Members of a model-flying club want a radio-controlled X quadcopter with three-blade propellers that they can mend themselves. The club's workshop leader buys each craft bare and fits it out for one member: a camera at the front, a cover over the electronics, later perhaps more rotors. The centre of the frame must therefore also serve six- and eight-rotor builds.

Hard landings are routine. A member must be able to replace one bent side at the field with hand tools and no soldering. Flying is outdoors, in dry weather, from short grass.

The club already owns flight packs and chargers. Each pack has three cells, 11.1 V, 2,200 mAh and 66 A at most. It measures 105 × 34 × 24 mm, weighs about 185 g and ends in a 60 A T connector. Packs are changed between flights without tools.

The maker is a one-man model-aircraft workshop. It cannot pay for moulds, and there is only one pair of hands for assembly.

| Need | Target or limit |
|---|---|
| Yearly volume | 10 |
| Payload, at the front edge of the frame's centre | 0.25 kg |
| Mass with pack, without payload | 1.2 kg at most |
| Full thrust | at least twice the laden weight |
| Hover on one pack, no payload | 0.16 h |
| Transport box, inside, propellers fitted and free to turn | 750 × 750 × 150 mm |
| Landing with payload, no damage | 1.5 m/s |
| Parts and outside work for one craft | €350 at most |

---

## What the limits ask of each rotor

At the limits the craft weighs 1.2 + 0.25 = 1.45 kg, or 14.2 N. Twice that is 28.4 N, so each rotor must reach 7.1 N. I design the frame for 10 N a rotor.

The pack holds 11.1 × 2.2 = 24.4 Wh. If 80% is used, 0.16 h leaves 122 W for the hover. That calls for large, slow propellers.

A landing at 1.5 m/s brings ½ × 1.45 × 1.5² = 1.6 J.

I place the motors 275 mm from the centre and use 260 mm propellers. Neighbouring shafts are 389 mm apart, so the discs clear each other by 129 mm and sweep a square of 649 mm.

## Where everything goes

| Choice | Taken | Alternative | Why it loses |
|---|---|---|---|
| Frame | four tubes between two round plates | two long tubes crossed | one bent end costs a whole diagonal, and the tubes collide at the centre |
| Tube | 10 × 10 × 1 mm | 12 × 12 × 1 mm | 1.8 times as stiff, but 23 g heavier for the four, and its resonance of about 77 Hz is near the 74 Hz hover at 1.45 kg |
| Pack | on a tray under the hub | between the plates | the 10 mm gap would have to exceed 24 mm, and the pack would cross the wiring |
| Speed controllers | in the hub, beside the arms | under the arms, in the airflow | a crash can break them there, and their soldered supply wires then need an iron |

## Four direct-drive rotors

All four motors are bought 2212 outrunners of 850 rpm/V without gearing. They give 0.11 N m lasting and 0.16 N m peak. At that peak, 15 A and 7,300 rpm, I estimate 9.5 N of thrust, still to be tested.

Thrust and torque both follow speed squared. At an estimated 1.07 kg each rotor carries 2.6 N and needs 0.16 × 2.6 / 9.5 = 0.044 N m, at about 3,800 rpm. At 1.45 kg it needs 0.06 N m. Full throttle exceeds the lasting rating and is for bursts only.

Two ball bearings of 3.17 × 8 × 4 mm guide each shaft. A bought collet adapter clamps the propeller. Its nuts are all right-handed, so a serrated seat carries the drive on both hands of rotor.

## Arms that resonate near the hover

With 10 N at the motor, the lever to the plates' rim is 275 − 79 = 196 mm. The tube's section modulus is 98 mm³, so the stress is 1,960 / 98 = 20 MPa. In flight, strength is no problem.

Stiffness is. The tube gives 3 × 69,000 × 492 / 196³ = 13.5 N/mm and carries about 102 g, with the outer leg. That puts its first mode near 58 Hz, or a little lower with the hub's own give. The hover is at 64 Hz.

I keep the light, cheap tube and balance each propeller to 0.5 g mm. The rotating force is then 5 × 10⁻⁷ × (2π × 64)² = 0.08 N.

Bolts would crush a thin tube, so a 9 mm sleeve stands inside it at each of the three fixings that pass through it.

## A hub with a 10 mm gap

The tubes set the gap between the plates. A speed controller of 7.5 mm on 1 mm tape leaves 1.5 mm of air above it. Windows in the plates let air and wires through, which dry-weather flying allows.

Twelve spokes cover the angles of four, six and eight arms. Each arm has a screw from each plate at radius 49 mm and two bolts beside it near the rim.

## Keeping vibration from the gyro

The flight controller weighs about 31 g and stands on four gel mounts of 0.4 N/mm. Its frequency is √(1,600 / 0.031) / 2π = 36 Hz. At 64 Hz the mounts still pass 1 / ((64/36)² − 1) = 46% of the vibration, which is another reason to balance the propellers. Four 25 mm posts above the board take the member's cover.

## Pack, legs and feet

Four of the rim bolts screw into 35 mm legs, which carry the tray. The pack slides in from the front onto a foam pad, and one strap holds it. The solid rubber feet should take about 2 J at half their height, still to be tested.

The feet stand only 94 × 113 mm apart. On them alone, a sideways landing could tip the craft by 16° onto its arm ends, with the turning blades only about 20 mm up, in the grass. So another 35 mm leg hangs under each arm's end, on the motor's outer bolt. It meets the ground at a lean of 5°, with the blades about 70 mm up. In a level landing its 14 mm of clearance exceeds the 5 mm that the feet give and the 5 mm that the arms dip.

An outer leg that lands first at 1.5 m/s must stop 1 / (1/1.32 + 0.294² / 0.018) = 0.18 kg, taking the craft's inertia as 0.018 kg m². That is 0.2 J. The arm gives 10.3 N/mm there, so it bears √(2 × 200 × 10.3) = 64 N and 64 × 214 / 98 = 140 MPa, and the alloy yields at 170 MPa. The sideways drag on leg and bolt is still to be tried.

## Wires

The supply runs from the T plug through a rubber grip at the rim to a distribution board, then to four 20 A controllers. The phase wires join in bullet connectors along the arms, so a motor comes off without soldering. Three ties hold the wires to each arm.

The main supply has no fuse, because a blown fuse in flight is a crash. The thin lamp and sensing wires have resettable ones.

Four motors at 15 A would draw the T connector's full 60 A, so the flight controller caps the throttle at 50 A in all. That plug is also the only switch, and the hand on it is close to the propellers, so the flight controller starts disarmed.

## What is made and what is bought

Ten craft a year justify no moulds or dies.

| Piece | Material | Process, and what it asks |
|---|---|---|
| Hub plates, battery tray | FR4 without copper, 2 mm | drilled and routed by a board shop; flat, with rounded inner corners |
| Arms | aluminium 6063-T6 | sawn from stock tube; one drilling jig for all four |
| Distribution board | FR4, four copper layers | board shop; two plus and two minus planes |
| Carrier board | FR4, 1.6 mm | board shop; plated holes for headers and modules |
| Pads and controller tapes | foam | cut from sheet; plain outlines |
| Lead grip | rubber | cut from 4 mm sheet |
| Propellers | PA6-GF30 | bought mouldings, two of each hand |
| Motors, cross mounts, adapters, legs, feet, gel mounts, electronics | as sold | bought |

## Building it alone, and mending it

1. The lower plate receives the distribution board, controllers and lead grip. All supply wires are soldered while it is open.
2. Arms and rim spacers are screwed to it, so nothing is loose when the upper plate goes on.
3. Bolts and legs follow, then the flight controller, receiver, motors with their outer legs, lamps and ties.
4. Tray, feet and pack come next. Propellers go on last, after each motor's direction and the disarmed start are checked.
5. The craft is tied down and run up on a full pack with an ammeter in the supply, and the throttle is capped at 50 A in all.

To change an arm, take off the pack, feet and tray. Cut the ties, part the bullets and peel off the lamp strip. Remove the two root screws, ease the rim bolts and draw the tube out. The motor and its outer leg then move to the new tube. At the front right the receiver first lifts off its hook-and-loop tape.

## Check against the brief

- **Volume, 10 a year:** met; no piece needs its own mould.
- **Payload, 0.25 kg:** met. At the plates' edge, 79 mm forward, it loads the front rotors with 3.5 N each and the rear ones with 3.0 N.
- **Mass:** to be weighed; the estimate is 1.07 kg, of which the wires are about 0.045 kg.
- **Thrust:** to be tested; 38 N against 13 N laden is 2.9 times. Held to 50 A, the rotors still give 38 × 50 / 60 = 31.7 N, or 2.4 times.
- **Hover:** to be tested; 24.4 × 0.8 / 120 W = 0.16 h. The shafts take 4 × 0.044 × 402 = 71 W of that, which leaves 49 W for losses, lamps and electronics. A payload shortens the hover. Only 2% is in hand on an estimated power, so if the test falls short, the craft must become lighter or its propellers more efficient.
- **Box:** met, at 649 × 649 × 116 mm.
- **Landing at 1.5 m/s:** to be tested; 1.5 J at the estimated laden mass, against about 2 J.
- **Six and eight rotors:** met by the plates. Both need another distribution board, more motor outputs on the carrier board, and a pack and plug for more than 60 A. Eight also need the controllers moved out of the hub, and longer arms or smaller propellers.
- **Field repair and pack change:** met; an arm needs hex keys, a spanner and cutters but no iron, and the pack only its strap and T plug, without tools.
- **Dry weather, short grass:** met; the blades turn at least 94 mm above the ground, though the tray is only 10 mm up and brushes the grass. The hub is open, so rain is excluded.
- **Cost:** open, as it is not costed; all parts and outside work must be priced against the €350 before release. Stock tube, bought propellers and one laminate for plates and tray serve it.

The trade-offs:

- The arms resonate near the hover. This stays open: the shake that reaches the gyro must be measured in the tied-down run, and if it disturbs the control, the arms need a tube stiff enough to resonate well above the laden hover.
- The feet stand close together, so a sideways landing can tip the craft onto its outer legs. These are still to be tried in such landings, and their mass lowers the arms' resonance from 59 to 58 Hz.
- A fall from half a metre brings 6.5 J laden and may bend an arm.
- The T plug is the only switch, and the hand on it is close to the propellers. Only the disarmed start keeps them still. The plug parts about 24 mm outside the rear right disc, which I don't accept: before release its lead must be rerouted to keep the hand well clear of the discs.

design.py (build123d, millimetres) builds the pieces and their assembly, and ends with product, the parts list, where each made piece names the folder of its shop programs. Its other words: bodies: what moves as one, the first standing still; joins: how the copies of a body hold; joints: a tree, each at 0 in the pose drawn; cables: drawn only; order: each copy with the way it comes from, and how far; show: about six seconds of the product at work; in_place: wound, tied or threaded where it sits; yearly: how many are made in a year; spec: the ratings, loads, sizes and flows of such a product; drives: what moves each axis; tools: tool points with their payload; balances: it walks, flies, swims or balances. Part 1 of 2:

FILE: design.py
"""Home-built X quadcopter with three-blade propellers. The front is -y; arms are counted from the front left, clockwise."""

import functools
import math

from build123d import *


# Layout
ARMS = (315, 225, 135, 45)  # front left, front right, rear right, rear left
SPINS = (-1, 1, -1, 1)  # 1 is anticlockwise from above
BLADE_ANGLES = (13.5, 57.5, 69.5, 104.5)
MOTOR_R = 275
M3, M3_PITCH, M3_HOLE = 3, 0.5, 3.2
WASHER_M3 = (7, 3.2, 0.5)  # ISO 7089
EDGE_BREAK, LEAD_IN = 0.2, 0.3  # on outer edges, and at the mouths of bores

# Hub plates, of black glass-epoxy: a universal pattern for four, six or eight arms
PLATE_D, PLATE_T = 158, 2
SPOKES = (0, 45, 90, 105, 135, 165, 180, 225, 270, 285, 315, 345)
SPOKE_W = 9
OUTER_WINDOW, INNER_WINDOW, WINDOW_CORNER = (53, 67.5), (32, 42), 1.5
ROOT_BOLT_R = 49  # a screw through each plate into the arm's root sleeve
RIM_BOLT = (73.2, 6.6)  # along the arm, and to each side of it: the pair pinches the tube between the plates
SPARE_R, SPARE_ANGLES = 45.5, (30, 60, 120, 150, 210, 240, 300, 330)
SLOT_AXIS, SLOT_AT, SLOT_L, SLOT_W, SLOT_WEB = 45, (42.5, 27), 20, 2.5, 2.3  # four slots for straps
CENTRE_HOLE = 20  # way for the signal leads
STACK_PITCH = 40  # square of the board screws, its sides across the arms
LEG_SIDES = (-1, 1, -1, 1)  # which of each arm's rim bolts goes into a leg
RIM_SPACERS = ((0, -1), (90, 1), (180, -1), (270, 1))  # spoke and side
SPACER_D, SPACER_FLATS = 6, 5.5  # round and hexagon spacers for M3

# Arms and cross mounts
ARM_W, ARM_WALL, ARM_END = 10, 1, 298
ARM_START = 33
SHAFT_RELIEF = 6  # in the top wall under the motor's shaft
SLEEVE_D, SLEEVE_HOLE = 5, 5.2  # a sleeve drops through the top wall at each bolt, and keeps the tube from being crushed
EAR_R, EAR_D, EAR_NECK = 18.5, 8, 6.5
CROSS_T, CROSS_BLEND, CROSS_BORE, CROSS_SINK = 2.5, 10, 7, 6.8  # countersinks for ISO 10642 M3

# Undercarriage and battery
LEG_D, LEG_L = 8, 35
LEG_THREAD = 9
FOOT_D, FOOT_FLOOR_D, FOOT_H, FOOT_PLATE, FOOT_STUD = 9.5, 7.5, 10, (7.5, 1), 8  # solid rubber: the four take 2 J, a landing at 1.9 m/s, at half their height
TRAY, TRAY_EAR, TRAY_BLEND = (100, 116), 10.5, 3
TRAY_SLOTS, TRAY_SLOT_PITCH, TRAY_SLOT_L, TRAY_SLOT_X, TRAY_END_SLOT_Y = 22, 4.5, 18, 30.5, 52
TRAY_WINDOW, TRAY_WINDOW_Y, TRAY_CORNER = (20, 28), 28, 4
BATTERY, BATTERY_EDGE, BATTERY_WRAP, BATTERY_END = (34, 105, 24), 2, 0.3, 8  # 3S 2200 mAh pack
BATTERY_PAD = (32, 96, 2)
STRAP_W, STRAP_T, STRAP_SLOT_L = 20, 1.2, 24

# Motor: outrunner 2212 with the standard 16 x 19 M3 base
MOTOR_D, MOTOR_H, MOTOR_HOLES = 28, 26, (16, 19)
BASE_H, BASE_FLOOR, RING_Z, RING_H = 6, 4, 6.5, 14
CAP_RIM, CAP_TOP, CAP_HOLES, CAP_HOLE_D, CAP_HOLE_R = 22, 25.2, 5, 4.5, 9.5
CAP_VENT_D, CAP_VENT_R = 2, 10.5  # a small vent between each two large ones
RING_WALL, MAGNET_T, MAGNET_ARC, POLES = 1, 1.5, 20, 14
STATOR_D, STATOR_H, STATOR_Z, STATOR_BORE, TEETH, TOOTH_W = 22, 12, 7.3, 9.4, 12, 2
END_TURNS, TUBE_TOP = 2.3, 19.5
SHAFT_D, SHAFT_PROUD, SHAFT_TAIL = 3.17, 14, 1.5
BEARING_D, BEARING_W, BEARING_SPLIT, SHIM_T = 8, 4, 4.6, 0.3
CLIP_GROOVE, CLIP_D, CLIP_T = 2.3, 6, 0.6  # DIN 6799
GRUB_D, GRUB_L, GRUB_Z = 2.5, 3, 23.7
OUTLET_AT, OUTLET_ANGLE, OUTLET = (-9, -9, 3.3), 202, (8, 8, 3.4)  # sleeve round the three leads

# Propeller adapter, a bought unit: collet for the 3.17 shaft, M5 stud
STUD_D, STUD_PITCH, STUD_THREAD = 5, 0.8, 11.5
COLLET_L = 28
COLLET_D, COLLET_LAND, COLLET_TAPER, COLLET_GAP = 7.5, 0.5, 12, 0.5  # taper a side; gap above the motor
COLLET_BORE, COLLET_DEPTH = 3.2, 14  # slides on the shaft until the cone closes it
SLIT_W, SLIT_L = 0.6, 11
CONE_Z, CONE_H, CONE_D, CONE_NOSE, CONE_FLANGE, CONE_BORE = 1, 5.5, 19, 11, 2.5, 5.2
SERRATIONS, SERRATION_FROM, SERRATION_DEPTH = 30, 5.5, 0.45  # radial vees in the cone's seat bite into the propeller's hub
WASHER_D, WASHER_TOP_D, WASHER_T, WASHER_RIM, WASHER_BORE = 20, 15, 2.5, 1.2, 5.2
PROP_NUT = (8, 4.7)  # ISO 4032 M5: it runs free until it draws the collet shut
SPRING_WASHER, SPRING_WASHER_SPLIT = (9.2, 5.6, 1.2), 0.3  # DIN 127 B M5, pressed flat from 2.4; it follows the hub as that settles

# Propeller, a bought moulding
PROP_D, PROP_PITCH, BLADES, TIP_CORNER = 260, 127, 3, 3
HUB_D, HUB_H, HUB_EDGE, PROP_BORE = 23, 12, 1, 5.05
BLADE = ((5, 21.4, 9.6), (9, 19, 8.3), (14, 17.5, 7.1), (22, 17.2, 5.7), (32, 18.3, 4.5), (45, 19.6, 3.6), (60, 20, 3), (75, 19.6, 2.5),
         (90, 18.6, 2.2), (105, 17, 1.9), (118, 15, 1.6), (131, 12.6, 1.4))  # radius, chord, thickness; the first rows blend into the hub
ROOT_ANGLE, CAMBER = 28, 0.04  # toward the hub the helix angle levels off at ROOT_ANGLE
TRAILING_EDGE = 0.3

# Speed controllers, on the clockwise side of each arm
ESC, ESC_AT, ESC_EDGE, ESC_SLEEVE = (44, 22, 7.5), (55, -20.5), 2.5, 0.4
ESC_TAPE = (36, 17, 1)
ESC_BOARD, ESC_BOARD_X, ESC_BOARD_Z = (32, 20.4, 1.2), 5, 1.9
ESC_CAN_D, ESC_CAN_L, ESC_CAN_Y, ESC_SINK = 6.3, 11, -1, (20, 17, 1.4)
ESC_POWER_Y, ESC_SIGNAL_Y, ESC_PHASE_Y = (8.1, 5.3), -7.5, (-6.5, 0, 6.5)

# Distribution board
POWER_BOARD, POWER_T, POWER_CORNER, POWER_LIFT = 48, 2, 4, 2
ESC_PADS, ESC_PAD_HOLE = ((18, -6.5), (18, -12.5)), 2  # plus and minus, along and beside each arm
LAMP_PADS, THIN_PAD_HOLE = ((21, -1.5), (21, 2)), 1
BATTERY_PADS, BATTERY_PAD_HOLE = ((11, 9.3), (6, 1)), 3  # seen along the rear right arm
SENSE_PADS = ((-7, -1.5), (-7, 1.5))  # seen along the rear right arm
FUSE_REACH = 5  # from a thin wire's plus pad inward to its resettable fuse
STACK_NUT = (5.5, 1.5)  # ISO 4035 M3
LEAD_ARM = ARMS[2]
GRIP, GRIP_AT, GRIP_SLOT = (4, 12, 11.2), (73.5, 14.6), (6.5, 3)  # rubber strain relief: the plates squeeze it, and it the battery lead

# Flight controller
CARRIER_D, CARRIER_T = 66, 1.6
# Four gel mounts of 0.4 N/mm (0.15 MPa) carry its 31 g at 36 Hz, below the rotors' 64 to 122 Hz
DAMPER_D, DAMPER_BORE, DAMPER_L = 8, 6, 8.5  # the gel sleeve
DAMPER_FLANGE, DAMPER_BOSS_D, DAMPER_TRAVEL = 1, 4.5, 1.5  # the base's boss stands inside the sleeve, and stops the cap when a plug is pushed on
DAMPER_CAP, DAMPER_LAND, DAMPER_STUD = 1.5, (6, 0.5), 6  # a spanner holds the cap's hexagon while the post is screwed on
POST_D, POST_L = 6, 25
PIN_PITCH, PIN_W, PIN_HOLE, PIN_TAIL, PIN_OUT, BAR_H = 2.54, 0.64, 1, 3, 6, 2.54  # 2.54 mm pin headers
PIN_SEAT = 0.6  # in a header's bar or a plug's contact, before the pin enters
MODULE, MODULE_AT, MODULE_ROWS, MODULE_PINS = (18, 33, 1.2), (-5, 2), 15.24, 12  # Pro Mini module
MODULE_ROW_Y, MODULE_BUS_X, MODULE_CHIP_Y, MODULE_BUTTON_Y, MODULE_TAIL = -1.27, 5.08, -1, -11.5, 2
ESC_HEADER_AT, RADIO_HEADER_AT, SERIAL_HEADER_AT, AUX_HEADER_AT = (-6.7, -19.5), (-22, 11.5), (-11, 24), (-20.3, 2.2)
SERVO_PLUG = (2.5, 7.6, 14)
SENSOR, SENSOR_AT, SENSOR_TAB, SENSOR_PAD = (16, 27, 1), (13, -3.5), (4, 14), (13, 23, 2)
BUS_SOCKET, BUS_SOCKET_AT, BUS_PITCH, BUS_PLUG = (9.9, 4.5, 6), (10.3, 19.5), 2, (8.6, 3.3, 6.8)  # JST PH, 4 poles
TERMINAL, TERMINAL_AT = (5.5, 4.6, 6), (-12, -26.6)
RECEIVER, RECEIVER_AT, RECEIVER_ANGLE, RECEIVER_BAR_X = (18, 16, 1), (-32.5, -36.5), 60, 8
LED_AT, BUZZER_AT, BUZZER_PITCH = (7, -28.3), (13.2, -23.3), 3.2
RECEIVER_PAD, RECEIVER_NOTCH = (16, 16, 12), 6.5  # the notch takes the head of the arm's screw
RECEIVER_TAPE = 3  # hook and loop under the pad: the receiver lifts off that screw, and its plugs stay 3 above the carrier board

# Wiring along the arms
TIES = ((118.5, 165, 222), (107, 154.5, 226), (108, 163, 225), (96.5, 154.5, 233))
TIE_W, TIE_T, TIE_HEAD = 2.5, 1, (4.7, 3.6, 5)
TIE_LOOP = ((5.4, 5), (-5.4, 5), (-8.1, -0.8), (-8.1, -5.5), (-4.1, -7.7), (-3.2, -7.7), (5.4, -5))  # round arm, lamp strip and wires
TIED_WIRES = ((-6.75, -1.2), (-6.7, -4.6), (-3.6, -6.35))  # beside and above the arm's axis
BULLETS, BULLET_R = ((-7.6, -1.2), (-7.3, -5.5), (-3.4, -7.2)), (136, 202)
BULLET_D, BULLET_L, BULLET_CUP = 4.2, 20, 5
LAMP_SIDES, STRIP_START, STRIP_W, STRIP_T = (-1, 1, -1, 1), 79, 5, 0.4
LAMPS, LAMP_PITCH, LAMP = 9, 14.4, (3.5, 1.9, 2.8)
MAIN_WIRE, BRANCH_WIRE, PHASE_WIRE, MOTOR_WIRE, THIN_WIRE, BUS_WIRE = 3.4, 2.4, 2.6, 2.3, 1.1, 0.9
PLUG_AT, PLUG_DROOP, PLUG_ANGLE = (-121, 59.5), 4, 174
PLUG, PLUG_SLEEVE, PLUG_POLES, PLUG_BLADE = (7, 12.5, 7.5), 15, 6.2, (7.5, 3.8, 1.2)  # T (Deans) connector
SOCKET_AT, PACK_LEAD_BEND = (-46, 3), 11.5  # the pack's lead, about 120 long, lies folded on the tray; drawn out, its socket meets the plug outside the rim
BALANCER_AT, BALANCER = (25, -26, 12), (7.5, 4, 12)  # its height counts from the pack's underside

# Heights that follow
TRAY_Z = FOOT_H
LEG_Z = TRAY_Z + PLATE_T
LOWER_Z = LEG_Z + LEG_L
ARM_Z = LOWER_Z + PLATE_T
AXIS_Z = ARM_Z + ARM_W / 2
UPPER_Z = ARM_Z + ARM_W
DECK_Z = UPPER_Z + PLATE_T
MOTOR_Z = UPPER_Z + CROSS_T
COLLET_Z = MOTOR_Z + MOTOR_H + COLLET_GAP
PROP_Z = COLLET_Z + CONE_Z + CONE_H
POWER_Z = ARM_Z + POWER_LIFT
POWER_TOP = POWER_Z + POWER_T
ESC_Z = ARM_Z + ESC_TAPE[2]
DAMPER_Z = DECK_Z + DAMPER_FLANGE
CARRIER_Z = DAMPER_Z + DAMPER_L + DAMPER_CAP + DAMPER_LAND[1]
CARRIER_TOP = CARRIER_Z + CARRIER_T
BATTERY_Z = LEG_Z + BATTERY_PAD[2]
RECEIVER_Z = DECK_Z + RECEIVER_TAPE + RECEIVER_PAD[2]

UP, DOWN = (Align.CENTER, Align.CENTER, Align.MIN), (Align.CENTER, Align.CENTER, Align.MAX)
FROM_X = (Align.MIN, Align.CENTER, Align.CENTER)
DRILL_POINT = 0.3  # height of a 118 degree point, in diameters


def turned(angle, along, beside=0):
    """x and y of a point given along and beside the direction of angle."""
    c, s = math.cos(math.radians(angle)), math.sin(math.radians(angle))
    return along * c - beside * s, along * s + beside * c


def grid(at, columns, rows, pitch=PIN_PITCH):
    """Pin places about a centre, column by column, each from +y down."""
    return [(at[0] + (i - (columns - 1) / 2) * pitch, at[1] - (k - (rows - 1) / 2) * pitch) for i in range(columns) for k in range(rows)]


STACK_HOLES = [turned(a, STACK_PITCH / 2, STACK_PITCH / 2) for a in ARMS]
SPARE_STACK_HOLES = grid((STACK_PITCH / 2, 0), 1, 2, STACK_PITCH)
ROOT_BOLTS = [turned(a, ROOT_BOLT_R) for a in ARMS]
LEGS = [turned(a, RIM_BOLT[0], side * RIM_BOLT[1]) for a, side in zip(ARMS, LEG_SIDES)]
CLAMP_BOLTS = [turned(a, RIM_BOLT[0], -side * RIM_BOLT[1]) for a, side in zip(ARMS, LEG_SIDES)]
SPACER_BOLTS = [turned(a, RIM_BOLT[0], side * RIM_BOLT[1]) for a, side in RIM_SPACERS]
PLATE_HOLES = ([turned(a, RIM_BOLT[0], side * RIM_BOLT[1]) for a in SPOKES for side in (-1, 1)] + [turned(a, ROOT_BOLT_R) for a in SPOKES]
               + [turned(a, SPARE_R) for a in SPARE_ANGLES] + STACK_HOLES)
SLEEVE_L = ARM_W - ARM_WALL
STRAP_SLOT_X = (BATTERY[0] + SLOT_W) / 2
MOTOR_SCREWS = [(side * MOTOR_HOLES[0] / 2, 0) for side in (1, -1)] + [(0, side * MOTOR_HOLES[1] / 2) for side in (1, -1)]
EARS = [turned(a, EAR_R) for a in range(0, 360, 90)]
ARM_BOLTS = (ROOT_BOLT_R, MOTOR_R - EAR_R, MOTOR_R + EAR_R)
OUTER_LEGS = [turned(a, ARM_BOLTS[-1]) for a in ARMS]  # on the motors' outer bolts; they catch a lean at 5 degrees
MODULE_ROWS_AT = [(MODULE_AT[0] + side * MODULE_ROWS / 2, MODULE_AT[1] + MODULE_ROW_Y) for side in (-1, 1)]
MODULE_BUS_AT = (MODULE_AT[0] + MODULE_BUS_X, MODULE_AT[1] + PIN_PITCH)
MODULE_HOLES = [p for at in MODULE_ROWS_AT for p in grid(at, 1, MODULE_PINS)] + grid(MODULE_BUS_AT, 1, 2)
ESC_HEADERS = grid(ESC_HEADER_AT, 4, 1)[::-1]  # in the order of ARMS
RADIO_HEADERS = grid(RADIO_HEADER_AT, 2, 1)
CARRIER_PINS = (MODULE_HOLES + grid(ESC_HEADER_AT, 4, 3) + grid(RADIO_HEADER_AT, 2, 3) + grid(SERIAL_HEADER_AT, 6, 1)
                + grid(AUX_HEADER_AT, 1, 4) + grid(BUS_SOCKET_AT, 4, 1, BUS_PITCH) + grid(TERMINAL_AT, 2, 1))


def outline(*points):
    """Half section to revolve about z, from radius and height."""
    return Plane.XZ * Face(Wire.make_polygon([(r, z, 0) for r, z in points]))


def drilled(d, depth):
    """Half section of a blind hole that goes down from z = 0 and ends in the drill's point."""
    return outline((0, 0), (d / 2, 0), (d / 2, -depth), (0, -depth - DRILL_POINT * d))


# ---- Frame


def make_hub_plate():
    with BuildPart() as plate:
        with BuildSketch():
            Circle(PLATE_D / 2)
        extrude(amount=PLATE_T)
        for inner, outer in (OUTER_WINDOW, INNER_WINDOW):
            with BuildSketch() as windows:
                Circle(outer)
                Circle(inner, mode=Mode.SUBTRACT)
                for angle in SPOKES:
                    with Locations(Rot(0, 0, angle) * Pos(PLATE_D / 4, 0)):
                        Rectangle(PLATE_D / 2, SPOKE_W, mode=Mode.SUBTRACT)
                if inner == OUTER_WINDOW[0]:  # a web stays beside each strap slot
                    with Locations(Rot(0, 0, SLOT_AXIS)):
                        Rectangle(2 * (SLOT_AT[0] + SLOT_W / 2 + SLOT_WEB), 2 * SLOT_AT[1] + SLOT_L + SPOKE_W, mode=Mode.SUBTRACT)
                slivers = [f for f in windows.faces() if f.area < SPOKE_W * WINDOW_CORNER * 2]
                if slivers:  # between the closest spokes there is no room for a window
                    add(slivers, mode=Mode.SUBTRACT)
                fillet(windows.vertices(), WINDOW_CORNER)
            extrude(amount=PLATE_T, mode=Mode.SUBTRACT)
        with BuildSketch():
            with Locations(Rot(0, 0, SLOT_AXIS)), GridLocations(2 * SLOT_AT[0], 2 * SLOT_AT[1], 2, 2):
                SlotOverall(SLOT_L, SLOT_W, rotation=90)
            with Locations(*PLATE_HOLES):
                Circle(M3_HOLE / 2)
            Circle(CENTRE_HOLE / 2)
        extrude(amount=PLATE_T, mode=Mode.SUBTRACT)
    return plate.part


def make_arm():
    """Along x, measured from the hub's axis."""
    with BuildPart() as arm:
        with BuildSketch(Plane.YZ.offset(ARM_START)):
            Rectangle(ARM_W, ARM_W)
            Rectangle(ARM_W - 2 * ARM_WALL, ARM_W - 2 * ARM_WALL, mode=Mode.SUBTRACT)
        extrude(amount=ARM_END - ARM_START)
        with Locations(*[(x, 0, ARM_W / 2) for x in ARM_BOLTS]):
            Hole(M3_HOLE / 2)
            CounterSinkHole(SLEEVE_HOLE / 2, SLEEVE_HOLE / 2 + LEAD_IN, ARM_W / 2, counter_sink_angle=90)
        with Locations((MOTOR_R, 0)):
            Cylinder(SHAFT_RELIEF / 2, ARM_W, align=UP, mode=Mode.SUBTRACT)
    return arm.part


def make_spacer(outside, bore, length):
    """A turned spacer as sold, plain or tapped through."""
    with BuildPart() as spacer:
        Cylinder(outside / 2, length, align=UP)
        chamfer(spacer.edges().filter_by(GeomType.CIRCLE), EDGE_BREAK)
        Hole(bore / 2)
        chamfer(spacer.edges().filter_by(GeomType.CIRCLE).sort_by(SortBy.RADIUS)[:2], LEAD_IN)
    return spacer.part


def make_cross_mount():
    with BuildPart() as cross:
        with BuildSketch() as star:
            for angle in (0, 90):
                Rectangle(2 * EAR_R, EAR_NECK, rotation=angle)
            fillet([v for v in star.vertices() if math.hypot(v.X, v.Y) < EAR_NECK], CROSS_BLEND)
            Circle(CROSS_BORE / 2, mode=Mode.SUBTRACT)
            with Locations(*EARS):
                Circle(EAR_D / 2)
                Circle(M3_HOLE / 2, mode=Mode.SUBTRACT)
        extrude(amount=CROSS_T)
        with Locations(*[Location((x, y, 0), (180, 0, 0)) for x, y in MOTOR_SCREWS]):
            CounterSinkHole(M3_HOLE / 2, CROSS_SINK / 2, counter_sink_angle=90)
    return cross.part


def make_leg():
    with BuildPart() as leg:
        Cylinder(LEG_D / 2, LEG_L, align=UP)
        chamfer(leg.edges().filter_by(GeomType.CIRCLE), EDGE_BREAK)
        for end in (Pos(0, 0, LEG_L), Rot(180, 0, 0)):
            revolve(end * drilled(M3, LEG_THREAD), Axis.Z, mode=Mode.SUBTRACT)
        chamfer([e for e in leg.edges().filter_by(GeomType.CIRCLE) if e.radius < M3 and abs(e.arc_center.Z - LEG_L / 2) > LEG_L / 2 - LEAD_IN], LEAD_IN)
    return leg.part


def make_battery_tray():
    with BuildPart() as tray:
        with BuildSketch() as shape:
            Rectangle(*TRAY)
            with Locations(*LEGS):
                Circle(TRAY_EAR / 2)
            fillet([v for v in shape.vertices() if abs(abs(v.X) - TRAY[0] / 2) < 0.01 or abs(abs(v.Y) - TRAY[1] / 2) < 0.01], TRAY_BLEND)
            with Locations(*LEGS):
                Circle(M3_HOLE / 2, mode=Mode.SUBTRACT)
        extrude(amount=PLATE_T)
        with BuildSketch():
            with GridLocations(2 * TRAY_SLOT_X, TRAY_SLOT_PITCH, 2, TRAY_SLOTS):
                SlotOverall(TRAY_SLOT_L, SLOT_W)
            with GridLocations(0, 2 * TRAY_END_SLOT_Y, 1, 2):
                SlotOverall(STRAP_SLOT_L, SLOT_W)
            with GridLocations(2 * STRAP_SLOT_X, 0, 2, 1):
                SlotOverall(STRAP_SLOT_L, SLOT_W, rotation=90)
            with GridLocations(0, 2 * TRAY_WINDOW_Y, 1, 2):
                RectangleRounded(*TRAY_WINDOW, TRAY_CORNER)
        extrude(amount=PLATE_T, mode=Mode.SUBTRACT)
    return tray.part


def make_pad(length, width, thickness):
    with BuildPart() as pad:
        with BuildSketch():
            RectangleRounded(length, width, WINDOW_CORNER)
        extrude(amount=thickness)
    return pad.part


def make_battery_pad():
    return make_pad(*BATTERY_PAD)


def make_controller_tape():
    return make_pad(*ESC_TAPE)


def make_sensor_pad():
    return make_pad(*SENSOR_PAD)


def notched_pad(thickness):
    block = make_pad(*RECEIVER_PAD[:2], thickness)
    x, y = turned(-RECEIVER_ANGLE, ROOT_BOLTS[1][0] - RECEIVER_AT[0], ROOT_BOLTS[1][1] - RECEIVER_AT[1])
    with BuildPart() as pad:
        add(block)
        with BuildSketch(), Locations((x, y + RECEIVER_PAD[1] / 2)):
            SlotCenterToCenter(RECEIVER_PAD[1], RECEIVER_NOTCH, rotation=90)
        extrude(amount=thickness, mode=Mode.SUBTRACT)
    return pad.part


def make_receiver_pad():
    return notched_pad(RECEIVER_PAD[2])


def make_receiver_tape():
    return notched_pad(RECEIVER_TAPE)


def make_lead_grip():
    """Stands on edge between the plates."""
    with BuildPart() as grip:
        with BuildSketch():
            RectangleRounded(GRIP[1], GRIP[2], 1)
            SlotOverall(*GRIP_SLOT, mode=Mode.SUBTRACT)
        extrude(amount=GRIP[0])
    return grip.part


def make_ring(outside, bore, height):
    with BuildPart() as ring:
        with BuildSketch():
            Circle(outside / 2)
            Circle(bore / 2, mode=Mode.SUBTRACT)
        extrude(amount=height)
    return ring.part


# ---- Gel mount, a bought unit: the sleeve is bonded between base and cap, and z = 0 is its lower end


def make_damper():
    return make_ring(DAMPER_D, DAMPER_BORE, DAMPER_L)


def make_damper_base():
    with BuildPart() as base:
        with BuildSketch():
            RegularPolygon(DAMPER_D / 2, 6, major_radius=False)
        extrude(amount=-DAMPER_FLANGE)
        Cylinder(DAMPER_BOSS_D / 2, DAMPER_L - DAMPER_TRAVEL, align=UP)
        with Locations(Pos(0, 0, -DAMPER_FLANGE) * Rot(180, 0, 0)):
            CounterSinkHole(M3 / 2, M3 / 2 + LEAD_IN, counter_sink_angle=90)
    return base.part


def make_damper_cap():
    with BuildPart() as cap:
        with BuildSketch(Plane.XY.offset(DAMPER_L)):
            RegularPolygon(DAMPER_D / 2, 6, major_radius=False)
        extrude(amount=DAMPER_CAP)
        with Locations((0, 0, DAMPER_L + DAMPER_CAP)):
            Cylinder(DAMPER_LAND[0] / 2, DAMPER_LAND[1], align=UP)
            Cylinder(M3 / 2, DAMPER_LAND[1] + DAMPER_STUD, align=UP)
        chamfer(cap.edges().group_by(Axis.Z)[-1], LEAD_IN)
    return cap.part


# ---- Propeller and its adapter, both bought


def taper_radius(z):
    """Of the collet's cone, at a height above its mouth."""
    return COLLET_D / 2 - (z - COLLET_LAND) * math.tan(math.radians(COLLET_TAPER))


def taper_height(d):
    return COLLET_LAND + (COLLET_D - d) / 2 / math.tan(math.radians(COLLET_TAPER))


def make_collet():
    r = STUD_D / 2
    with BuildPart() as collet:
        revolve(outline((0, 0), (COLLET_D / 2, 0), (COLLET_D / 2, COLLET_LAND), (r, taper_height(STUD_D)), (r, COLLET_L), (0, COLLET_L)), Axis.Z)
        chamfer(collet.edges().group_by(Axis.Z)[-1], 0.6)
        revolve(Rot(180, 0, 0) * drilled(COLLET_BORE, COLLET_DEPTH), Axis.Z, mode=Mode.SUBTRACT)
        chamfer(collet.edges().group_by(Axis.Z)[0].sort_by(SortBy.LENGTH)[0], LEAD_IN)
        with PolarLocations(0, 2, angular_range=180):  # four jaws
            Box(2 * COLLET_D, SLIT_W, SLIT_L, align=UP, mode=Mode.SUBTRACT)
    return collet.part


def make_collet_cone():
    """The propeller sits on its flange; drawn down on the collet, it closes the jaws."""
    with BuildPart() as cone:
        revolve(outline((taper_radius(CONE_Z), 0), (CONE_NOSE / 2, 0), (CONE_D / 2, CONE_H - CONE_FLANGE), (CONE_D / 2, CONE_H),
                        (CONE_BORE / 2, CONE_H), (CONE_BORE / 2, taper_height(CONE_BORE) - CONE_Z)), Axis.Z)
        vee = SERRATION_DEPTH * math.sqrt(2)
        with PolarLocations(SERRATION_FROM, SERRATIONS), Locations(Pos(0, 0, CONE_H) * Rot(45, 0, 0)):
            Box(CONE_D / 2, vee, vee, align=FROM_X, mode=Mode.SUBTRACT)
    return cone.part


def make_propeller_washer():
    with BuildPart() as washer:
        revolve(outline((WASHER_BORE / 2, 0), (WASHER_D / 2, 0), (WASHER_D / 2, WASHER_RIM), (WASHER_TOP_D / 2, WASHER_T), (WASHER_BORE / 2, WASHER_T)), Axis.Z)
        chamfer(washer.edges().group_by(Axis.Z)[-1].sort_by(SortBy.LENGTH)[0], LEAD_IN)
    return washer.part


def aerofoil(radius, chord, thickness):
    """Cambered section of a blade that lies along +x and moves toward +y."""
    def point(f, side):
        nose = 5 * (0.2969 * math.sqrt(f) - 0.126 * f - 0.3516 * f**2 + 0.2843 * f**3 - 0.1036 * f**4)  # NACA four-digit thickness
        tail = TRAILING_EDGE / 2 * math.sqrt(f)
        return 0, chord * (0.5 - f), CAMBER * chord * (4 * f * (1 - f) - 0.6) + side * (nose * (thickness - TRAILING_EDGE / 2) + tail)

    stations = (0.02, 0.08, 0.2, 0.4, 0.6, 0.8, 1)
    points = [point(f, 1) for f in stations[::-1]] + [point(0, 0)] + [point(f, -1) for f in stations]
    helix = math.degrees(math.atan(PROP_PITCH / (2 * math.pi * radius)))
    angle = (helix**-6 + ROOT_ANGLE**-6) ** (-1 / 6)
    rim = Wire([Edge.make_spline([Vector(p) for p in points]), Edge.make_line(points[-1], points[0])])
    return Pos(radius, 0, HUB_H / 2) * Rot(angle, 0, 0) * Face(rim)


@functools.cache
def blade():
    with BuildPart() as one:
        loft([aerofoil(*row) for row in BLADE])
        with BuildSketch() as planform:  # square tip with round corners
            Polygon((0, -HUB_D), (PROP_D / 2 - 3 * TIP_CORNER, -HUB_D), (PROP_D / 2 - 3 * TIP_CORNER, -BLADE[-1][1] / 2 - TIP_CORNER / 2), (PROP_D / 2, TIP_CORNER / 6 - BLADE[-1][1] / 2),
                    (PROP_D / 2, 0), (0, 0), align=None)
            fillet(planform.vertices().group_by(Axis.X)[-1].sort_by(Axis.Y)[0], TIP_CORNER)
            mirror(about=Plane.XZ)
        extrude(amount=HUB_H, mode=Mode.INTERSECT)
    return one.part


def make_propeller_ccw():
    one = blade()
    with BuildPart() as propeller:
        Cylinder(HUB_D / 2, HUB_H, align=UP)
        fillet(propeller.edges().filter_by(GeomType.CIRCLE), HUB_EDGE)
        with PolarLocations(0, BLADES):
            add(one)
        Hole(PROP_BORE / 2)
        chamfer([e for e in propeller.edges(Select.LAST).filter_by(GeomType.CIRCLE) if e.radius < STUD_D], LEAD_IN)
    return propeller.part


def make_propeller_cw():
    other_hand = make_propeller_ccw()
    with BuildPart() as propeller:
        mirror(other_hand, about=Plane.XZ)
    return propeller.part


# ---- Motor, a bought unit; z = 0 is its mounting face

OUTLET_PLACE = Location(OUTLET_AT, (0, 0, OUTLET_ANGLE))
OUTLET_LEADS = (-MOTOR_WIRE - 0.1, 0, MOTOR_WIRE + 0.1)
BEARING_Z = (SHIM_T, TUBE_TOP - BEARING_W)


def make_motor_base():
    r, tube, seat = MOTOR_D / 2, STATOR_BORE / 2, BEARING_D / 2
    with BuildPart() as base:
        revolve(outline((seat, 0), (r - 2, 0), (r, 2.5), (r, BASE_H), (r - 1.2, BASE_H), (r - 1.2, BASE_FLOOR), (tube + 0.8, BASE_FLOOR), (tube + 0.8, STATOR_Z),
                        (tube, STATOR_Z), (tube, TUBE_TOP), (seat, TUBE_TOP), (seat, BEARING_Z[1]), (seat - 0.7, BEARING_Z[1]),
                        (seat - 0.7, BEARING_Z[0] + BEARING_W), (seat, BEARING_Z[0] + BEARING_W)), Axis.Z)
        with Locations(*MOTOR_SCREWS):
            Cylinder(M3 / 2, BASE_FLOOR, align=UP, mode=Mode.SUBTRACT)
        with PolarLocations(CAP_HOLE_R, 4, 45):  # cooling air leaves here
            Cylinder(CAP_HOLE_D / 2, BASE_FLOOR, align=UP, mode=Mode.SUBTRACT)
        with Locations(OUTLET_PLACE * Pos(-2, 0, 0)):
            Box(OUTLET[0] + 2, *OUTLET[1:], align=FROM_X, mode=Mode.SUBTRACT)
    return base.part


def make_motor_outlet():
    with BuildPart() as outlet:
        with BuildSketch(Plane.YZ):
            RectangleRounded(*OUTLET[1:], 1.2)
            with Locations(*[(y, 0) for y in OUTLET_LEADS]):
                Circle(MOTOR_WIRE / 2, mode=Mode.SUBTRACT)
        extrude(amount=OUTLET[0])
    return outlet.part


def stator_section():
    with BuildSketch(Plane.XY.offset(STATOR_Z)) as lamination:
        Circle(STATOR_D / 2)
        Circle(STATOR_D / 2 - 0.8, mode=Mode.SUBTRACT)
        with PolarLocations(STATOR_D / 2, TEETH, 180 / TEETH):
            Rectangle(3, 1.2, mode=Mode.SUBTRACT)  # slot mouths
        with PolarLocations(0, TEETH // 2, angular_range=180):
            Rectangle(STATOR_D - 1, TOOTH_W)
        Circle(STATOR_BORE / 2 + 1.3)
        Circle(STATOR_BORE / 2, mode=Mode.SUBTRACT)
    return lamination.sketch


def make_motor_stator():
    section = stator_section()
    with BuildPart() as stator:
        extrude(section, amount=STATOR_H)
    return stator.part


def make_motor_windings():
    section, inner, outer, spread = stator_section(), STATOR_BORE / 2 + 1.4, STATOR_D / 2 - 1.2, math.tan(math.radians(180 / TEETH - 1.5))
    with BuildPart() as coil:
        with BuildSketch(Plane.XY.offset(STATOR_Z - END_TURNS)):
            Polygon((inner, -inner * spread), (outer, -outer * spread), (outer, outer * spread), (inner, inner * spread), align=None)
        extrude(amount=STATOR_H + 2 * END_TURNS)
        fillet([e for e in coil.edges() if abs(e.center().Y) > 1 and abs(e.center().Z - STATOR_Z - STATOR_H / 2) > 1], 1.2)
    with BuildPart() as windings:
        with PolarLocations(0, TEETH):
            add(coil.part)
        with BuildSketch(Plane.XY.offset(STATOR_Z - END_TURNS + 0.4)):  # the links from coil to coil
            Circle(inner + 0.7)
            Circle(inner - 0.4, mode=Mode.SUBTRACT)
        extrude(amount=1.2)
        extrude(section, amount=STATOR_H, mode=Mode.SUBTRACT)
    return windings.part


def make_motor_magnet():
    r = MOTOR_D / 2 - RING_WALL
    with BuildPart() as magnet:
        revolve(outline((r - MAGNET_T, STATOR_Z), (r, STATOR_Z), (r, STATOR_Z + STATOR_H), (r - MAGNET_T, STATOR_Z + STATOR_H)), Axis.Z, MAGNET_ARC)
    return magnet.part


GRUB_PLACE = Rot(0, 0, 180 / CAP_HOLES) * Pos(SHAFT_D / 2, 0, GRUB_Z) * Rot(0, 90, 0)


def make_motor_cap():
    r, ring_top, roof = MOTOR_D / 2, RING_Z + RING_H, STATOR_Z + STATOR_H + END_TURNS + 0.6
    with BuildPart() as cap:
        revolve(outline((SHAFT_D / 2, TUBE_TOP), (BEARING_SPLIT / 2, TUBE_TOP), (BEARING_SPLIT / 2, TUBE_TOP + 0.6), (5, TUBE_TOP + 0.6), (5, roof),
                        (r - 2.2, roof), (r - 2.2, STATOR_Z + STATOR_H), (r - RING_WALL, STATOR_Z + STATOR_H), (r - RING_WALL, ring_top), (r, ring_top),
                        (r, CAP_RIM), (8, CAP_TOP), (5.5, CAP_TOP), (5.5, MOTOR_H), (SHAFT_D / 2, MOTOR_H)), Axis.Z)
        with PolarLocations(CAP_HOLE_R, CAP_HOLES):
            Hole(CAP_HOLE_D / 2)
        with PolarLocations(CAP_VENT_R, CAP_HOLES, 180 / CAP_HOLES):
            Hole(CAP_VENT_D / 2)
        with Locations(GRUB_PLACE * Pos(0, 0, -1)):
            Cylinder(GRUB_D / 2, r, align=UP, mode=Mode.SUBTRACT)
    return cap.part


def make_motor_set_screw():
    with BuildPart() as screw:
        Cylinder(GRUB_D / 2, GRUB_L, align=UP)
        chamfer(screw.edges().group_by(Axis.Z)[0], 0.4)
        with BuildSketch(Plane.XY.offset(GRUB_L)):
            RegularPolygon(0.65, 6, major_radius=False)
        extrude(amount=-GRUB_L / 2, mode=Mode.SUBTRACT)
    return screw.part


def make_motor_shaft():
    with BuildPart() as shaft:
        with Locations((0, 0, -SHAFT_TAIL)):
            Cylinder(SHAFT_D / 2, SHAFT_TAIL + MOTOR_H + SHAFT_PROUD, align=UP)
        chamfer(shaft.edges().filter_by(GeomType.CIRCLE), 0.3)
        revolve(outline((CLIP_GROOVE / 2, 0), (SHAFT_D, 0), (SHAFT_D, -CLIP_T), (CLIP_GROOVE / 2, -CLIP_T)), Axis.Z, mode=Mode.SUBTRACT)
    return shaft.part


def make_motor_clip():
    with BuildPart() as clip:
        with BuildSketch():
            Circle(CLIP_D / 2)
            Circle(CLIP_GROOVE / 2, mode=Mode.SUBTRACT)
            Polygon((0, -0.95), (CLIP_D / 2, -1.4), (CLIP_D / 2, 1.4), (0, 0.95), align=None, mode=Mode.SUBTRACT)
        extrude(amount=-CLIP_T)
    return clip.part


# ---- Speed controller, a bought unit; x runs from the battery end to the motor end

ESC_DECK = ESC_BOARD_Z + ESC_BOARD[2]


def make_esc_sleeve():
    with BuildPart() as sleeve:
        with BuildSketch(Plane.YZ), Locations((0, ESC[2] / 2)):
            RectangleRounded(*ESC[1:], ESC_EDGE)
            RectangleRounded(ESC[1] - 2 * ESC_SLEEVE, ESC[2] - 2 * ESC_SLEEVE, ESC_EDGE - ESC_SLEEVE, mode=Mode.SUBTRACT)
        extrude(amount=ESC[0] / 2, both=True)
    return sleeve.part


def make_esc_board():
    with BuildPart() as board:
        with Locations((ESC_BOARD_X, 0, ESC_BOARD_Z)):
            Box(*ESC_BOARD, align=UP)
            Box(7, 7, ESC_BOARD_Z - ESC_SLEEVE, align=DOWN)  # processor
            with GridLocations(20, 0, 2, 1):
                Box(6.5, 6, ESC_BOARD_Z - ESC_SLEEVE, align=DOWN)  # 5 V regulators
        with Locations((ESC_BOARD_X, 0, ESC_DECK)), GridLocations(9, 5.8, 2, 3):
            Box(6, 5, ESC[2] - ESC_SLEEVE - ESC_SINK[2] - ESC_DECK, align=UP)  # the bridge's six transistors under their heat pad
    return board.part


def make_can(d, length):
    with BuildPart() as can:
        Cylinder(d / 2, length, align=UP)
        fillet(can.edges().filter_by(GeomType.CIRCLE), 0.5)
    return can.part


# ---- Boards and what stands on them


def power_pads():
    """Name, hole, and places of plus and minus for each pair of wires on the distribution board."""
    pairs = [(f"ESC {k}", ESC_PAD_HOLE, a, ESC_PADS) for k, a in enumerate(ARMS, 1)] + [(f"Lamps {k}", THIN_PAD_HOLE, a, LAMP_PADS) for k, a in enumerate(ARMS, 1)]
    pairs = [("Battery", BATTERY_PAD_HOLE, LEAD_ARM, BATTERY_PADS), *pairs, ("Sense", THIN_PAD_HOLE, LEAD_ARM, SENSE_PADS)]
    return [(name, hole, [turned(a, *p) for p in places]) for name, hole, a, places in pairs]


def make_distribution_board():
    with BuildPart() as board:
        with BuildSketch():
            RectangleRounded(POWER_BOARD, POWER_BOARD, POWER_CORNER, rotation=ARMS[-1])
            with Locations(*STACK_HOLES):
                Circle(M3_HOLE / 2, mode=Mode.SUBTRACT)
            for _, hole, places in power_pads():
                with Locations(*places):
                    Circle(hole / 2, mode=Mode.SUBTRACT)
        extrude(amount=POWER_T)
    return board.part


def make_carrier_board():
    with BuildPart() as board:
        with BuildSketch():
            Circle(CARRIER_D / 2)
            with Locations(*STACK_HOLES, *SPARE_STACK_HOLES):
                Circle(M3_HOLE / 2, mode=Mode.SUBTRACT)
            with Locations(*CARRIER_PINS, *grid(LED_AT, 2, 1), *grid(BUZZER_AT, 2, 1, BUZZER_PITCH)):
                Circle(PIN_HOLE / 2, mode=Mode.SUBTRACT)
        extrude(amount=CARRIER_T)
    return board.part


def make_header_bar(columns, rows):
    """Of a straight pin header; z = 0 lies on the board."""
    with BuildPart() as bar:
        with BuildSketch() as plan:
            Rectangle(columns * PIN_PITCH, rows * PIN_PITCH)
            chamfer(plan.vertices(), 0.3)
            with GridLocations(PIN_PITCH, PIN_PITCH, columns, rows):
                Rectangle(PIN_SEAT, PIN_W, mode=Mode.SUBTRACT)
        extrude(amount=BAR_H)
    return bar.part


def make_header_pins(columns, rows, proud=PIN_OUT):
    with BuildPart() as pins:
        with Locations((0, 0, -PIN_TAIL)), GridLocations(PIN_PITCH, PIN_PITCH, columns, rows):
            Box(PIN_W, PIN_W, PIN_TAIL + BAR_H + proud, align=UP)
        chamfer(pins.edges().group_by(Axis.Z)[-1], 0.15)
    return pins.part


def make_servo_plug():
    """Three-pole JR plug, its mouth on z = 0; two bevelled edges key it."""
    with BuildPart() as plug:
        Box(*SERVO_PLUG, align=UP)
        chamfer(plug.edges().filter_by(Axis.Z).group_by(Axis.X)[-1], 0.5)
        with GridLocations(0, PIN_PITCH, 1, 3):
            Box(PIN_SEAT, PIN_W + 0.1, PIN_OUT + 0.5, align=UP, mode=Mode.SUBTRACT)
        with Locations((0, 0, SERVO_PLUG[2])):
            Box(THIN_WIRE + 0.3, SERVO_PLUG[1] - 1.4, 2, align=DOWN, mode=Mode.SUBTRACT)
    return plug.part


def make_processor_board():
    pins = [(x - MODULE_AT[0], y - MODULE_AT[1]) for x, y in MODULE_HOLES]
    with BuildPart() as board:
        with BuildSketch():
            Rectangle(*MODULE[:2])
            with Locations(*pins, *grid((0, MODULE[1] / 2 - PIN_PITCH / 2), 6, 1)):
                Circle(PIN_HOLE / 2, mode=Mode.SUBTRACT)
        extrude(amount=MODULE[2])
        with Locations((0, 9.5, MODULE[2])):
            Box(3, 1.6, 1.1, align=UP)  # regulator
            with GridLocations(8, 0, 2, 1):
                Box(1.6, 3.2, 1.6, align=UP)  # its capacitors
        with Locations((0, 6, MODULE[2])):
            Box(3.2, 1.3, 0.9, align=UP)  # resonator
    return board.part


def make_chip(side):
    with BuildPart() as chip:
        Box(side, side, 1.2, align=UP)
        chamfer(chip.edges().group_by(Axis.Z)[-1], 0.2)
    return chip.part


def make_reset_button():
    with BuildPart() as button:
        Box(4.5, 4.5, 1.2, align=UP)
        Cylinder(1.1, 2, align=UP)
    return button.part


def make_sensor_board():
    with BuildPart() as board:
        with BuildSketch():
            Rectangle(*SENSOR[:2])
            with Locations(((SENSOR[0] + SENSOR_TAB[0]) / 2, 0)):
                Rectangle(*SENSOR_TAB)
        extrude(amount=SENSOR[2])
        with Locations((-4.5, 4, SENSOR[2]), (1, -10.5, SENSOR[2])), GridLocations(2.2, 2.4, 2, 2):
            Box(1, 1.6, 0.6, align=UP)  # filter parts
    return board.part


def make_bus_socket():
    with BuildPart() as socket:
        Box(*BUS_SOCKET, align=UP)
        with Locations((0, 0, BUS_SOCKET[2])):
            Box(*BUS_PLUG[:2], BUS_SOCKET[2] - 1.2, align=DOWN, mode=Mode.SUBTRACT)
        with Locations((0, 0, -PIN_TAIL)), GridLocations(BUS_PITCH, 0, 4, 1):
            Box(PIN_W, PIN_W, PIN_TAIL + BUS_SOCKET[2] - 1.5, align=UP)
    return socket.part


def make_bus_plug():
    with BuildPart() as plug:
        Box(*BUS_PLUG, align=UP)
        with GridLocations(BUS_PITCH, 0, 4, 1):
            Box(PIN_W + 0.1, PIN_SEAT, BUS_SOCKET[2] - 2, align=UP, mode=Mode.SUBTRACT)
        with Locations((0, 0, BUS_PLUG[2])):
            Box(BUS_PLUG[0] - 1.4, BUS_WIRE + 0.3, 1.5, align=DOWN, mode=Mode.SUBTRACT)
    return plug.part


def make_sense_terminal():
    with BuildPart() as terminal:
        Box(*TERMINAL, align=UP)
        chamfer(terminal.edges().group_by(Axis.Z)[-1].filter_by(Axis.X), 0.7)
        with GridLocations(PIN_PITCH, 0, 2, 1):
            Box(PIN_W, PIN_W, PIN_TAIL, align=DOWN)
            with Locations((0, 0, TERMINAL[2])):
                Cylinder(1, 1, align=DOWN, mode=Mode.SUBTRACT)  # wells of the screws
            with Locations((0, -TERMINAL[1] / 2, 2)):
                Box(1.7, TERMINAL[1], 1.7, mode=Mode.SUBTRACT)  # wire entries
    return terminal.part


def make_receiver_board():
    with BuildPart() as board:
        Box(*RECEIVER, align=UP)
        with Locations((-5.5, 4, RECEIVER[2])):
            Box(3.2, 2.5, 0.9, align=UP)  # crystal
        with Locations((1, 4, RECEIVER[2])), GridLocations(2.4, 2.2, 3, 3):
            Box(1.6, 1, 0.6, align=UP)  # filter parts
    return board.part


def make_receiver_header():
    """Six pins that lie along +x on the receiver's edge."""
    with BuildPart() as header:
        Box(BAR_H, 6 * PIN_PITCH, PIN_PITCH, align=(Align.MAX, Align.CENTER, Align.CENTER))
        with GridLocations(0, PIN_PITCH, 1, 6):
            Box(PIN_OUT, PIN_W, PIN_W, align=FROM_X)
    return header.part


# ---- Battery and wiring

CELL = (BATTERY[0] - 2 * BATTERY_WRAP, BATTERY[1] - BATTERY_END - BATTERY_WRAP, (BATTERY[2] - 2 * BATTERY_WRAP) / 3)


def make_battery_wrap():
    """Shrink film, with the padded end cap in which the cells' tabs meet the leads."""
    with BuildPart() as wrap:
        with BuildSketch(Plane.XZ), Locations((0, BATTERY[2] / 2)):
            RectangleRounded(BATTERY[0], BATTERY[2], BATTERY_EDGE)
        extrude(amount=BATTERY[1] / 2, both=True)
        with BuildSketch(Plane.XZ.offset(-BATTERY[1] / 2)), Locations((0, BATTERY[2] / 2)):
            RectangleRounded(CELL[0], 3 * CELL[2], BATTERY_EDGE - BATTERY_WRAP)
        extrude(amount=BATTERY[1] - BATTERY_END, mode=Mode.SUBTRACT)
    return wrap.part


def make_battery_cells():
    with BuildPart() as cells:
        with BuildSketch(Plane.XZ), Locations(*[(0, (k + 0.5) * CELL[2]) for k in range(3)]):
            RectangleRounded(CELL[0], CELL[2], BATTERY_EDGE)
        extrude(amount=CELL[1] / 2, both=True)
    return cells.part


def make_battery_strap():
    height = PLATE_T + BATTERY_PAD[2] + BATTERY[2]
    with BuildPart() as strap:
        with BuildSketch(Plane.XZ) as loop:
            with Locations((0, height / 2)):
                inside = Rectangle(BATTERY[0], height)
            inside = fillet(loop.vertices().group_by(Axis.Y)[-1], BATTERY_EDGE)
            offset(amount=STRAP_T)
            add(inside, mode=Mode.SUBTRACT)
        extrude(amount=STRAP_W / 2, both=True)
    return strap.part


BLADE_PLACES = (Pos(0, PLUG_POLES / 2, 0) * Rot(90, 0, 0), Pos(0, -PLUG_POLES / 2 + 1, 0))  # the two blades form the T


def make_t_housing(slots):
    """Its mating face on x = 0, the sleeved solder tails toward -x. slots: how far the blades reach in."""
    with BuildPart() as housing:
        with BuildSketch(Plane.YZ):
            RectangleRounded(*PLUG[1:], 1)
        extrude(amount=-PLUG[0])
        with BuildSketch(Plane.YZ.offset(-PLUG[0])):
            RectangleRounded(PLUG[1] - 1.5, PLUG[2] - 1.5, 2)
        with BuildSketch(Plane.YZ.offset(-PLUG[0] - PLUG_SLEEVE)):
            RectangleRounded(2 * MAIN_WIRE + 1.6, MAIN_WIRE + 1.2, 2)
        loft()
        with BuildSketch(Plane.YZ.offset(-PLUG[0] - PLUG_SLEEVE)):
            SlotOverall(2 * MAIN_WIRE + 0.4, MAIN_WIRE + 0.2)
        extrude(amount=PLUG_SLEEVE - 3, mode=Mode.SUBTRACT)
        with Locations(*BLADE_PLACES):
            Box(2 * slots, *PLUG_BLADE[1:], mode=Mode.SUBTRACT)
    return housing.part


def make_plug_blade():
    with BuildPart() as contact:
        with Locations((-PLUG[0] - 3, 0, 0)):
            Box(PLUG[0] + 3 + PLUG_BLADE[0], *PLUG_BLADE[1:], align=FROM_X)
        chamfer(contact.edges().group_by(Axis.X)[-1], 0.4)
    return contact.part


def make_balance_plug():
    """JST XH, four poles."""
    with BuildPart() as plug:
        Box(*BALANCER)
        with Locations((-BALANCER[0] / 2, 0, 0)):
            Box(6, THIN_WIRE + 0.3, BALANCER[2] - 2, mode=Mode.SUBTRACT)
        with Locations((BALANCER[0] / 2, 0, 0)), Locations(*[(0, 0, 2.5 * (k - 1.5)) for k in range(4)]):
            Box(6, 0.8, 0.8, mode=Mode.SUBTRACT)
    return plug.part


def make_bullet_connector():
    """A mated 3.5 mm pair in its sleeves, along z."""
    r, end, wire = BULLET_D / 2, BULLET_L / 2, PHASE_WIRE / 2
    half = [(0, end - BULLET_CUP), (wire, end - BULLET_CUP), (wire, end), (wire + 0.3, end), (r, end - 2.5), (r, 0.3)]
    with BuildPart() as pair:
        revolve(outline(*half, (r - 0.25, 0), *[(x, -z) for x, z in half[::-1]]), Axis.Z)
    return pair.part


def make_lamp_strip():
    """Along +x, its back on y = 0."""
    with BuildPart() as strip:
        Box(LAMPS * LAMP_PITCH, STRIP_T, STRIP_W, align=(Align.MIN, Align.MIN, Align.CENTER))
        with Locations(*[((k + 0.5) * LAMP_PITCH, STRIP_T) for k in range(LAMPS)]):
            Box(*LAMP, align=(Align.CENTER, Align.MIN, Align.CENTER))
    return strip.part


def make_cable_tie():
    with BuildPart() as tie:
        with BuildSketch(Plane.YZ):
            Polygon(*TIE_LOOP, align=None)
            offset(amount=TIE_T)
            Polygon(*TIE_LOOP, align=None, mode=Mode.SUBTRACT)
        extrude(amount=TIE_W / 2, both=True)
        with BuildSketch(Plane.XY.offset(TIE_LOOP[3][1])), Locations((0, TIE_LOOP[3][0] - TIE_HEAD[1] / 2 - TIE_T / 2)):
            RectangleRounded(*TIE_HEAD[:2], 0.8)
        extrude(amount=TIE_HEAD[2])
    return tie.part


# ---- Standard parts


def make_button_screw(length):
    """ISO 7380 M3."""
    with BuildPart() as screw:
        with BuildSketch(Plane.XZ):
            with BuildLine():
                Polyline((1.15, 1.65), (0, 1.65), (0, -length), (1.15, -length), (M3 / 2, 0.36 - length), (M3 / 2, 0), (2.85, 0), (2.85, 0.25))
                RadiusArc((2.85, 0.25), (1.15, 1.65), -3)
            make_face()
        revolve(axis=Axis.Z)
        with BuildSketch(Plane.XY.offset(1.65)):
            RegularPolygon(1, 6, major_radius=False)
        extrude(amount=-1.1, mode=Mode.SUBTRACT)
    return screw.part


def make_countersunk_screw(length):
    """ISO 10642 M3."""
    with BuildPart() as screw:
        revolve(outline((0, 0), (3.36, 0), (M3 / 2, -1.86), (M3 / 2, 0.3 - length), (1.2, -length), (0, -length)), Axis.Z)
        with BuildSketch():
            RegularPolygon(1, 6, major_radius=False)
        extrude(amount=-1.3, mode=Mode.SUBTRACT)
    return screw.part

def make_nut(d, flats, height):
    """ISO 4032 or ISO 4035."""
    with BuildPart() as nut:
        Cylinder(0.58 * flats, height, align=UP)
        chamfer(nut.edges().filter_by(GeomType.CIRCLE), 0.07 * flats)
        with BuildSketch():
            RegularPolygon(flats / 2, 6, major_radius=False)
        extrude(amount=height, mode=Mode.INTERSECT)
        Hole(d / 2)
    return nut.part


def make_lock_nut(d, flats, hexagon, height):
    """ISO 10511."""
    body = make_nut(d, flats, hexagon)
    with BuildPart() as nut:
        add(body)
        with Locations((0, 0, hexagon)):
            Cone(0.47 * flats, 0.4 * flats, height - hexagon, align=UP)
        Hole(d / 2)
    return nut.part


def make_spring_washer():
    ring = make_ring(*SPRING_WASHER)
    with BuildPart() as washer:
        add(ring)
        with Locations(Location((0, 0, SPRING_WASHER[2] / 2), (30, 0, 0))):
            Box(SPRING_WASHER[0], SPRING_WASHER_SPLIT, 4 * SPRING_WASHER[2], align=FROM_X, mode=Mode.SUBTRACT)
    return washer.part


def make_rim_spacer():
    with BuildPart() as spacer:
        with BuildSketch():
            RegularPolygon(SPACER_FLATS / 2, 6, major_radius=False)
            Circle(M3 / 2, mode=Mode.SUBTRACT)
        extrude(amount=ARM_W)
        chamfer(spacer.edges().filter_by(GeomType.CIRCLE), LEAD_IN)
    return spacer.part


def make_foot():
    with BuildPart() as foot:
        Cone(FOOT_FLOOR_D / 2, FOOT_D / 2, FOOT_H, align=DOWN)
        fillet(foot.edges().group_by(Axis.Z)[0], 0.6)
        Cylinder(FOOT_PLATE[0] / 2, FOOT_PLATE[1], align=DOWN, mode=Mode.SUBTRACT)
    return foot.part


def make_foot_stud():
    with BuildPart() as stud:
        Cylinder(FOOT_PLATE[0] / 2, FOOT_PLATE[1], align=DOWN)
        Cylinder(M3 / 2, FOOT_STUD, align=UP)
        chamfer(stud.edges().group_by(Axis.Z)[-1], LEAD_IN)
    return stud.part


# ---- Places

SINK_DEPTH = (CROSS_SINK - 6.72) / 2  # the ISO 10642 head lies this far under the face
FLIP = Rot(180, 0, 0)
MOTORS = [Rot(0, 0, a) * Pos(MOTOR_R, 0, MOTOR_Z) for a in ARMS]
ROTORS = [Pos(*turned(a, MOTOR_R)) * Rot(0, 0, b) for a, b in zip(ARMS, BLADE_ANGLES)]
BELLS = [place * Pos(0, 0, MOTOR_Z) for place in ROTORS]
ESCS = [Rot(0, 0, a) * Pos(*ESC_AT, ESC_Z) for a in ARMS]
AXES = [Rot(0, 0, a) * Pos(0, 0, AXIS_Z) for a in ARMS]
MODULE_PLACE = Pos(*MODULE_AT, CARRIER_TOP + BAR_H)
SENSOR_PLACE = Pos(*SENSOR_AT, CARRIER_TOP + SENSOR_PAD[2])
RECEIVER_PLACE = Pos(*RECEIVER_AT, RECEIVER_Z) * Rot(0, 0, RECEIVER_ANGLE)
RECEIVER_PINS = RECEIVER_PLACE * Pos(RECEIVER_BAR_X, 0, RECEIVER[2] + PIN_PITCH / 2)
RECEIVER_PLUGS = [RECEIVER_PINS * Pos(0, side * 1.5 * PIN_PITCH, 0) * Rot(0, 90, 0) for side in (1, -1)]
ESC_PLUGS = [Pos(*p, CARRIER_TOP + BAR_H) for p in ESC_HEADERS]
RADIO_PLUGS = [Pos(*p, CARRIER_TOP + BAR_H) for p in RADIO_HEADERS]
BUS_PLUG_PLACE = Pos(*BUS_SOCKET_AT, CARRIER_TOP + 1.2)
PLUG_PLACE = Location((*PLUG_AT, AXIS_Z - PLUG_DROOP), (0, 0, PLUG_ANGLE))
SOCKET_PLACE = Pos(*SOCKET_AT, LEG_Z + PLUG[1] / 2) * Rot(0, 0, -90) * Rot(90, 0, 0)
BALANCER_PLACE = Pos(0, 0, BATTERY_Z) * Location(BALANCER_AT, (0, 0, 90))
DAMPERS = [Pos(*p, DAMPER_Z) for p in STACK_HOLES]

if __name__ == "__main__":
    plate, arm, cross, leg, post, damper = make_hub_plate(), make_arm(), make_cross_mount(), make_leg(), make_spacer(POST_D, M3, POST_L), make_damper()
    collet, cone, prop_washer, cw, ccw = make_collet(), make_collet_cone(), make_propeller_washer(), make_propeller_cw(), make_propeller_ccw()
    base, outlet, stator, windings, magnet = make_motor_base(), make_motor_outlet(), make_motor_stator(), make_motor_windings(), make_motor_magnet()
    cap, set_screw, shaft, clip = make_motor_cap(), make_motor_set_screw(), make_motor_shaft(), make_motor_clip()
    flux_ring, shim = make_ring(MOTOR_D, MOTOR_D - 2 * RING_WALL, RING_H), make_ring(BEARING_SPLIT, SHAFT_D, SHIM_T)
    outer_ring, inner_ring = make_ring(BEARING_D, BEARING_SPLIT + 0.1, BEARING_W), make_ring(BEARING_SPLIT, SHAFT_D, BEARING_W)
    esc_sleeve, esc_board, esc_can, esc_sink, tape = make_esc_sleeve(), make_esc_board(), make_can(ESC_CAN_D, ESC_CAN_L), make_pad(*ESC_SINK), make_controller_tape()
    hub_bolt, bolt, stack_screw, screw, motor_screw = *(make_button_screw(length) for length in (20, 18, 8, 6)), make_countersunk_screw(6)
    nut, prop_nut, stack_nut, washer = make_lock_nut(M3, 5.5, 2.4, 4), make_nut(STUD_D, *PROP_NUT), make_nut(M3, *STACK_NUT), make_ring(*WASHER_M3)
    rim_spacer, low_spacer, spring_washer = make_rim_spacer(), make_ring(SPACER_D, M3_HOLE, POWER_LIFT), make_spring_washer()
    damper_base, damper_cap = make_damper_base(), make_damper_cap()
    module_bar, module_pins, servo_plug = make_header_bar(1, MODULE_PINS), make_header_pins(1, MODULE_PINS, MODULE_TAIL), make_servo_plug()
    foot, contact, bullet, strip, tie = make_foot(), make_plug_blade(), make_bullet_connector(), make_lamp_strip(), make_cable_tie()
    sleeve, root_sleeve, foot_stud = make_spacer(SLEEVE_D, M3_HOLE, SLEEVE_L), make_spacer(SLEEVE_D, M3, SLEEVE_L), make_foot_stud()
    MOUNT_BOLTS = [turned(a, r) for a in ARMS for r in ARM_BOLTS[1:]]

    assembly = Compound(children=[
        *[Pos(0, 0, z) * plate for z in (LOWER_Z, UPPER_Z)],  # Hub plate
        *[place * arm for place in AXES],  # Arm
        *[Pos(*p, ARM_Z + ARM_WALL) * root_sleeve for p in ROOT_BOLTS],  # Root sleeve
        *[Pos(*p, ARM_Z + ARM_WALL) * sleeve for p in MOUNT_BOLTS],  # Arm sleeve
        *[Pos(*p, ARM_Z) * rim_spacer for p in SPACER_BOLTS],  # Rim spacer
        *[Pos(*p, LOWER_Z) * FLIP * screw for p in ROOT_BOLTS + SPACER_BOLTS],  # Plate screw
        *[Pos(*p, DECK_Z) * screw for p in ROOT_BOLTS + SPACER_BOLTS],  # Plate screw
        *[Pos(*p, DECK_Z) * hub_bolt for p in CLAMP_BOLTS + LEGS],  # Hub bolt
        *[Pos(*p, LOWER_Z) * FLIP * washer for p in CLAMP_BOLTS],  # Hub washer
        *[Pos(*p, LOWER_Z - WASHER_M3[2]) * FLIP * nut for p in CLAMP_BOLTS],  # Hub nut
        *[Pos(*p, LEG_Z) * leg for p in LEGS],  # Leg
        *[Pos(*p, ARM_Z - LEG_L) * leg for p in OUTER_LEGS],  # Leg
        Pos(0, 0, TRAY_Z) * make_battery_tray(),  # Battery tray-1
        *[Pos(*p, TRAY_Z) * foot for p in LEGS],  # Foot
        *[Pos(*p, TRAY_Z) * foot_stud for p in LEGS],  # Foot stud
        Pos(0, 0, LEG_Z) * make_battery_pad(),  # Battery pad-1
        Pos(0, 0, BATTERY_Z) * make_battery_wrap(),  # Battery wrap-1
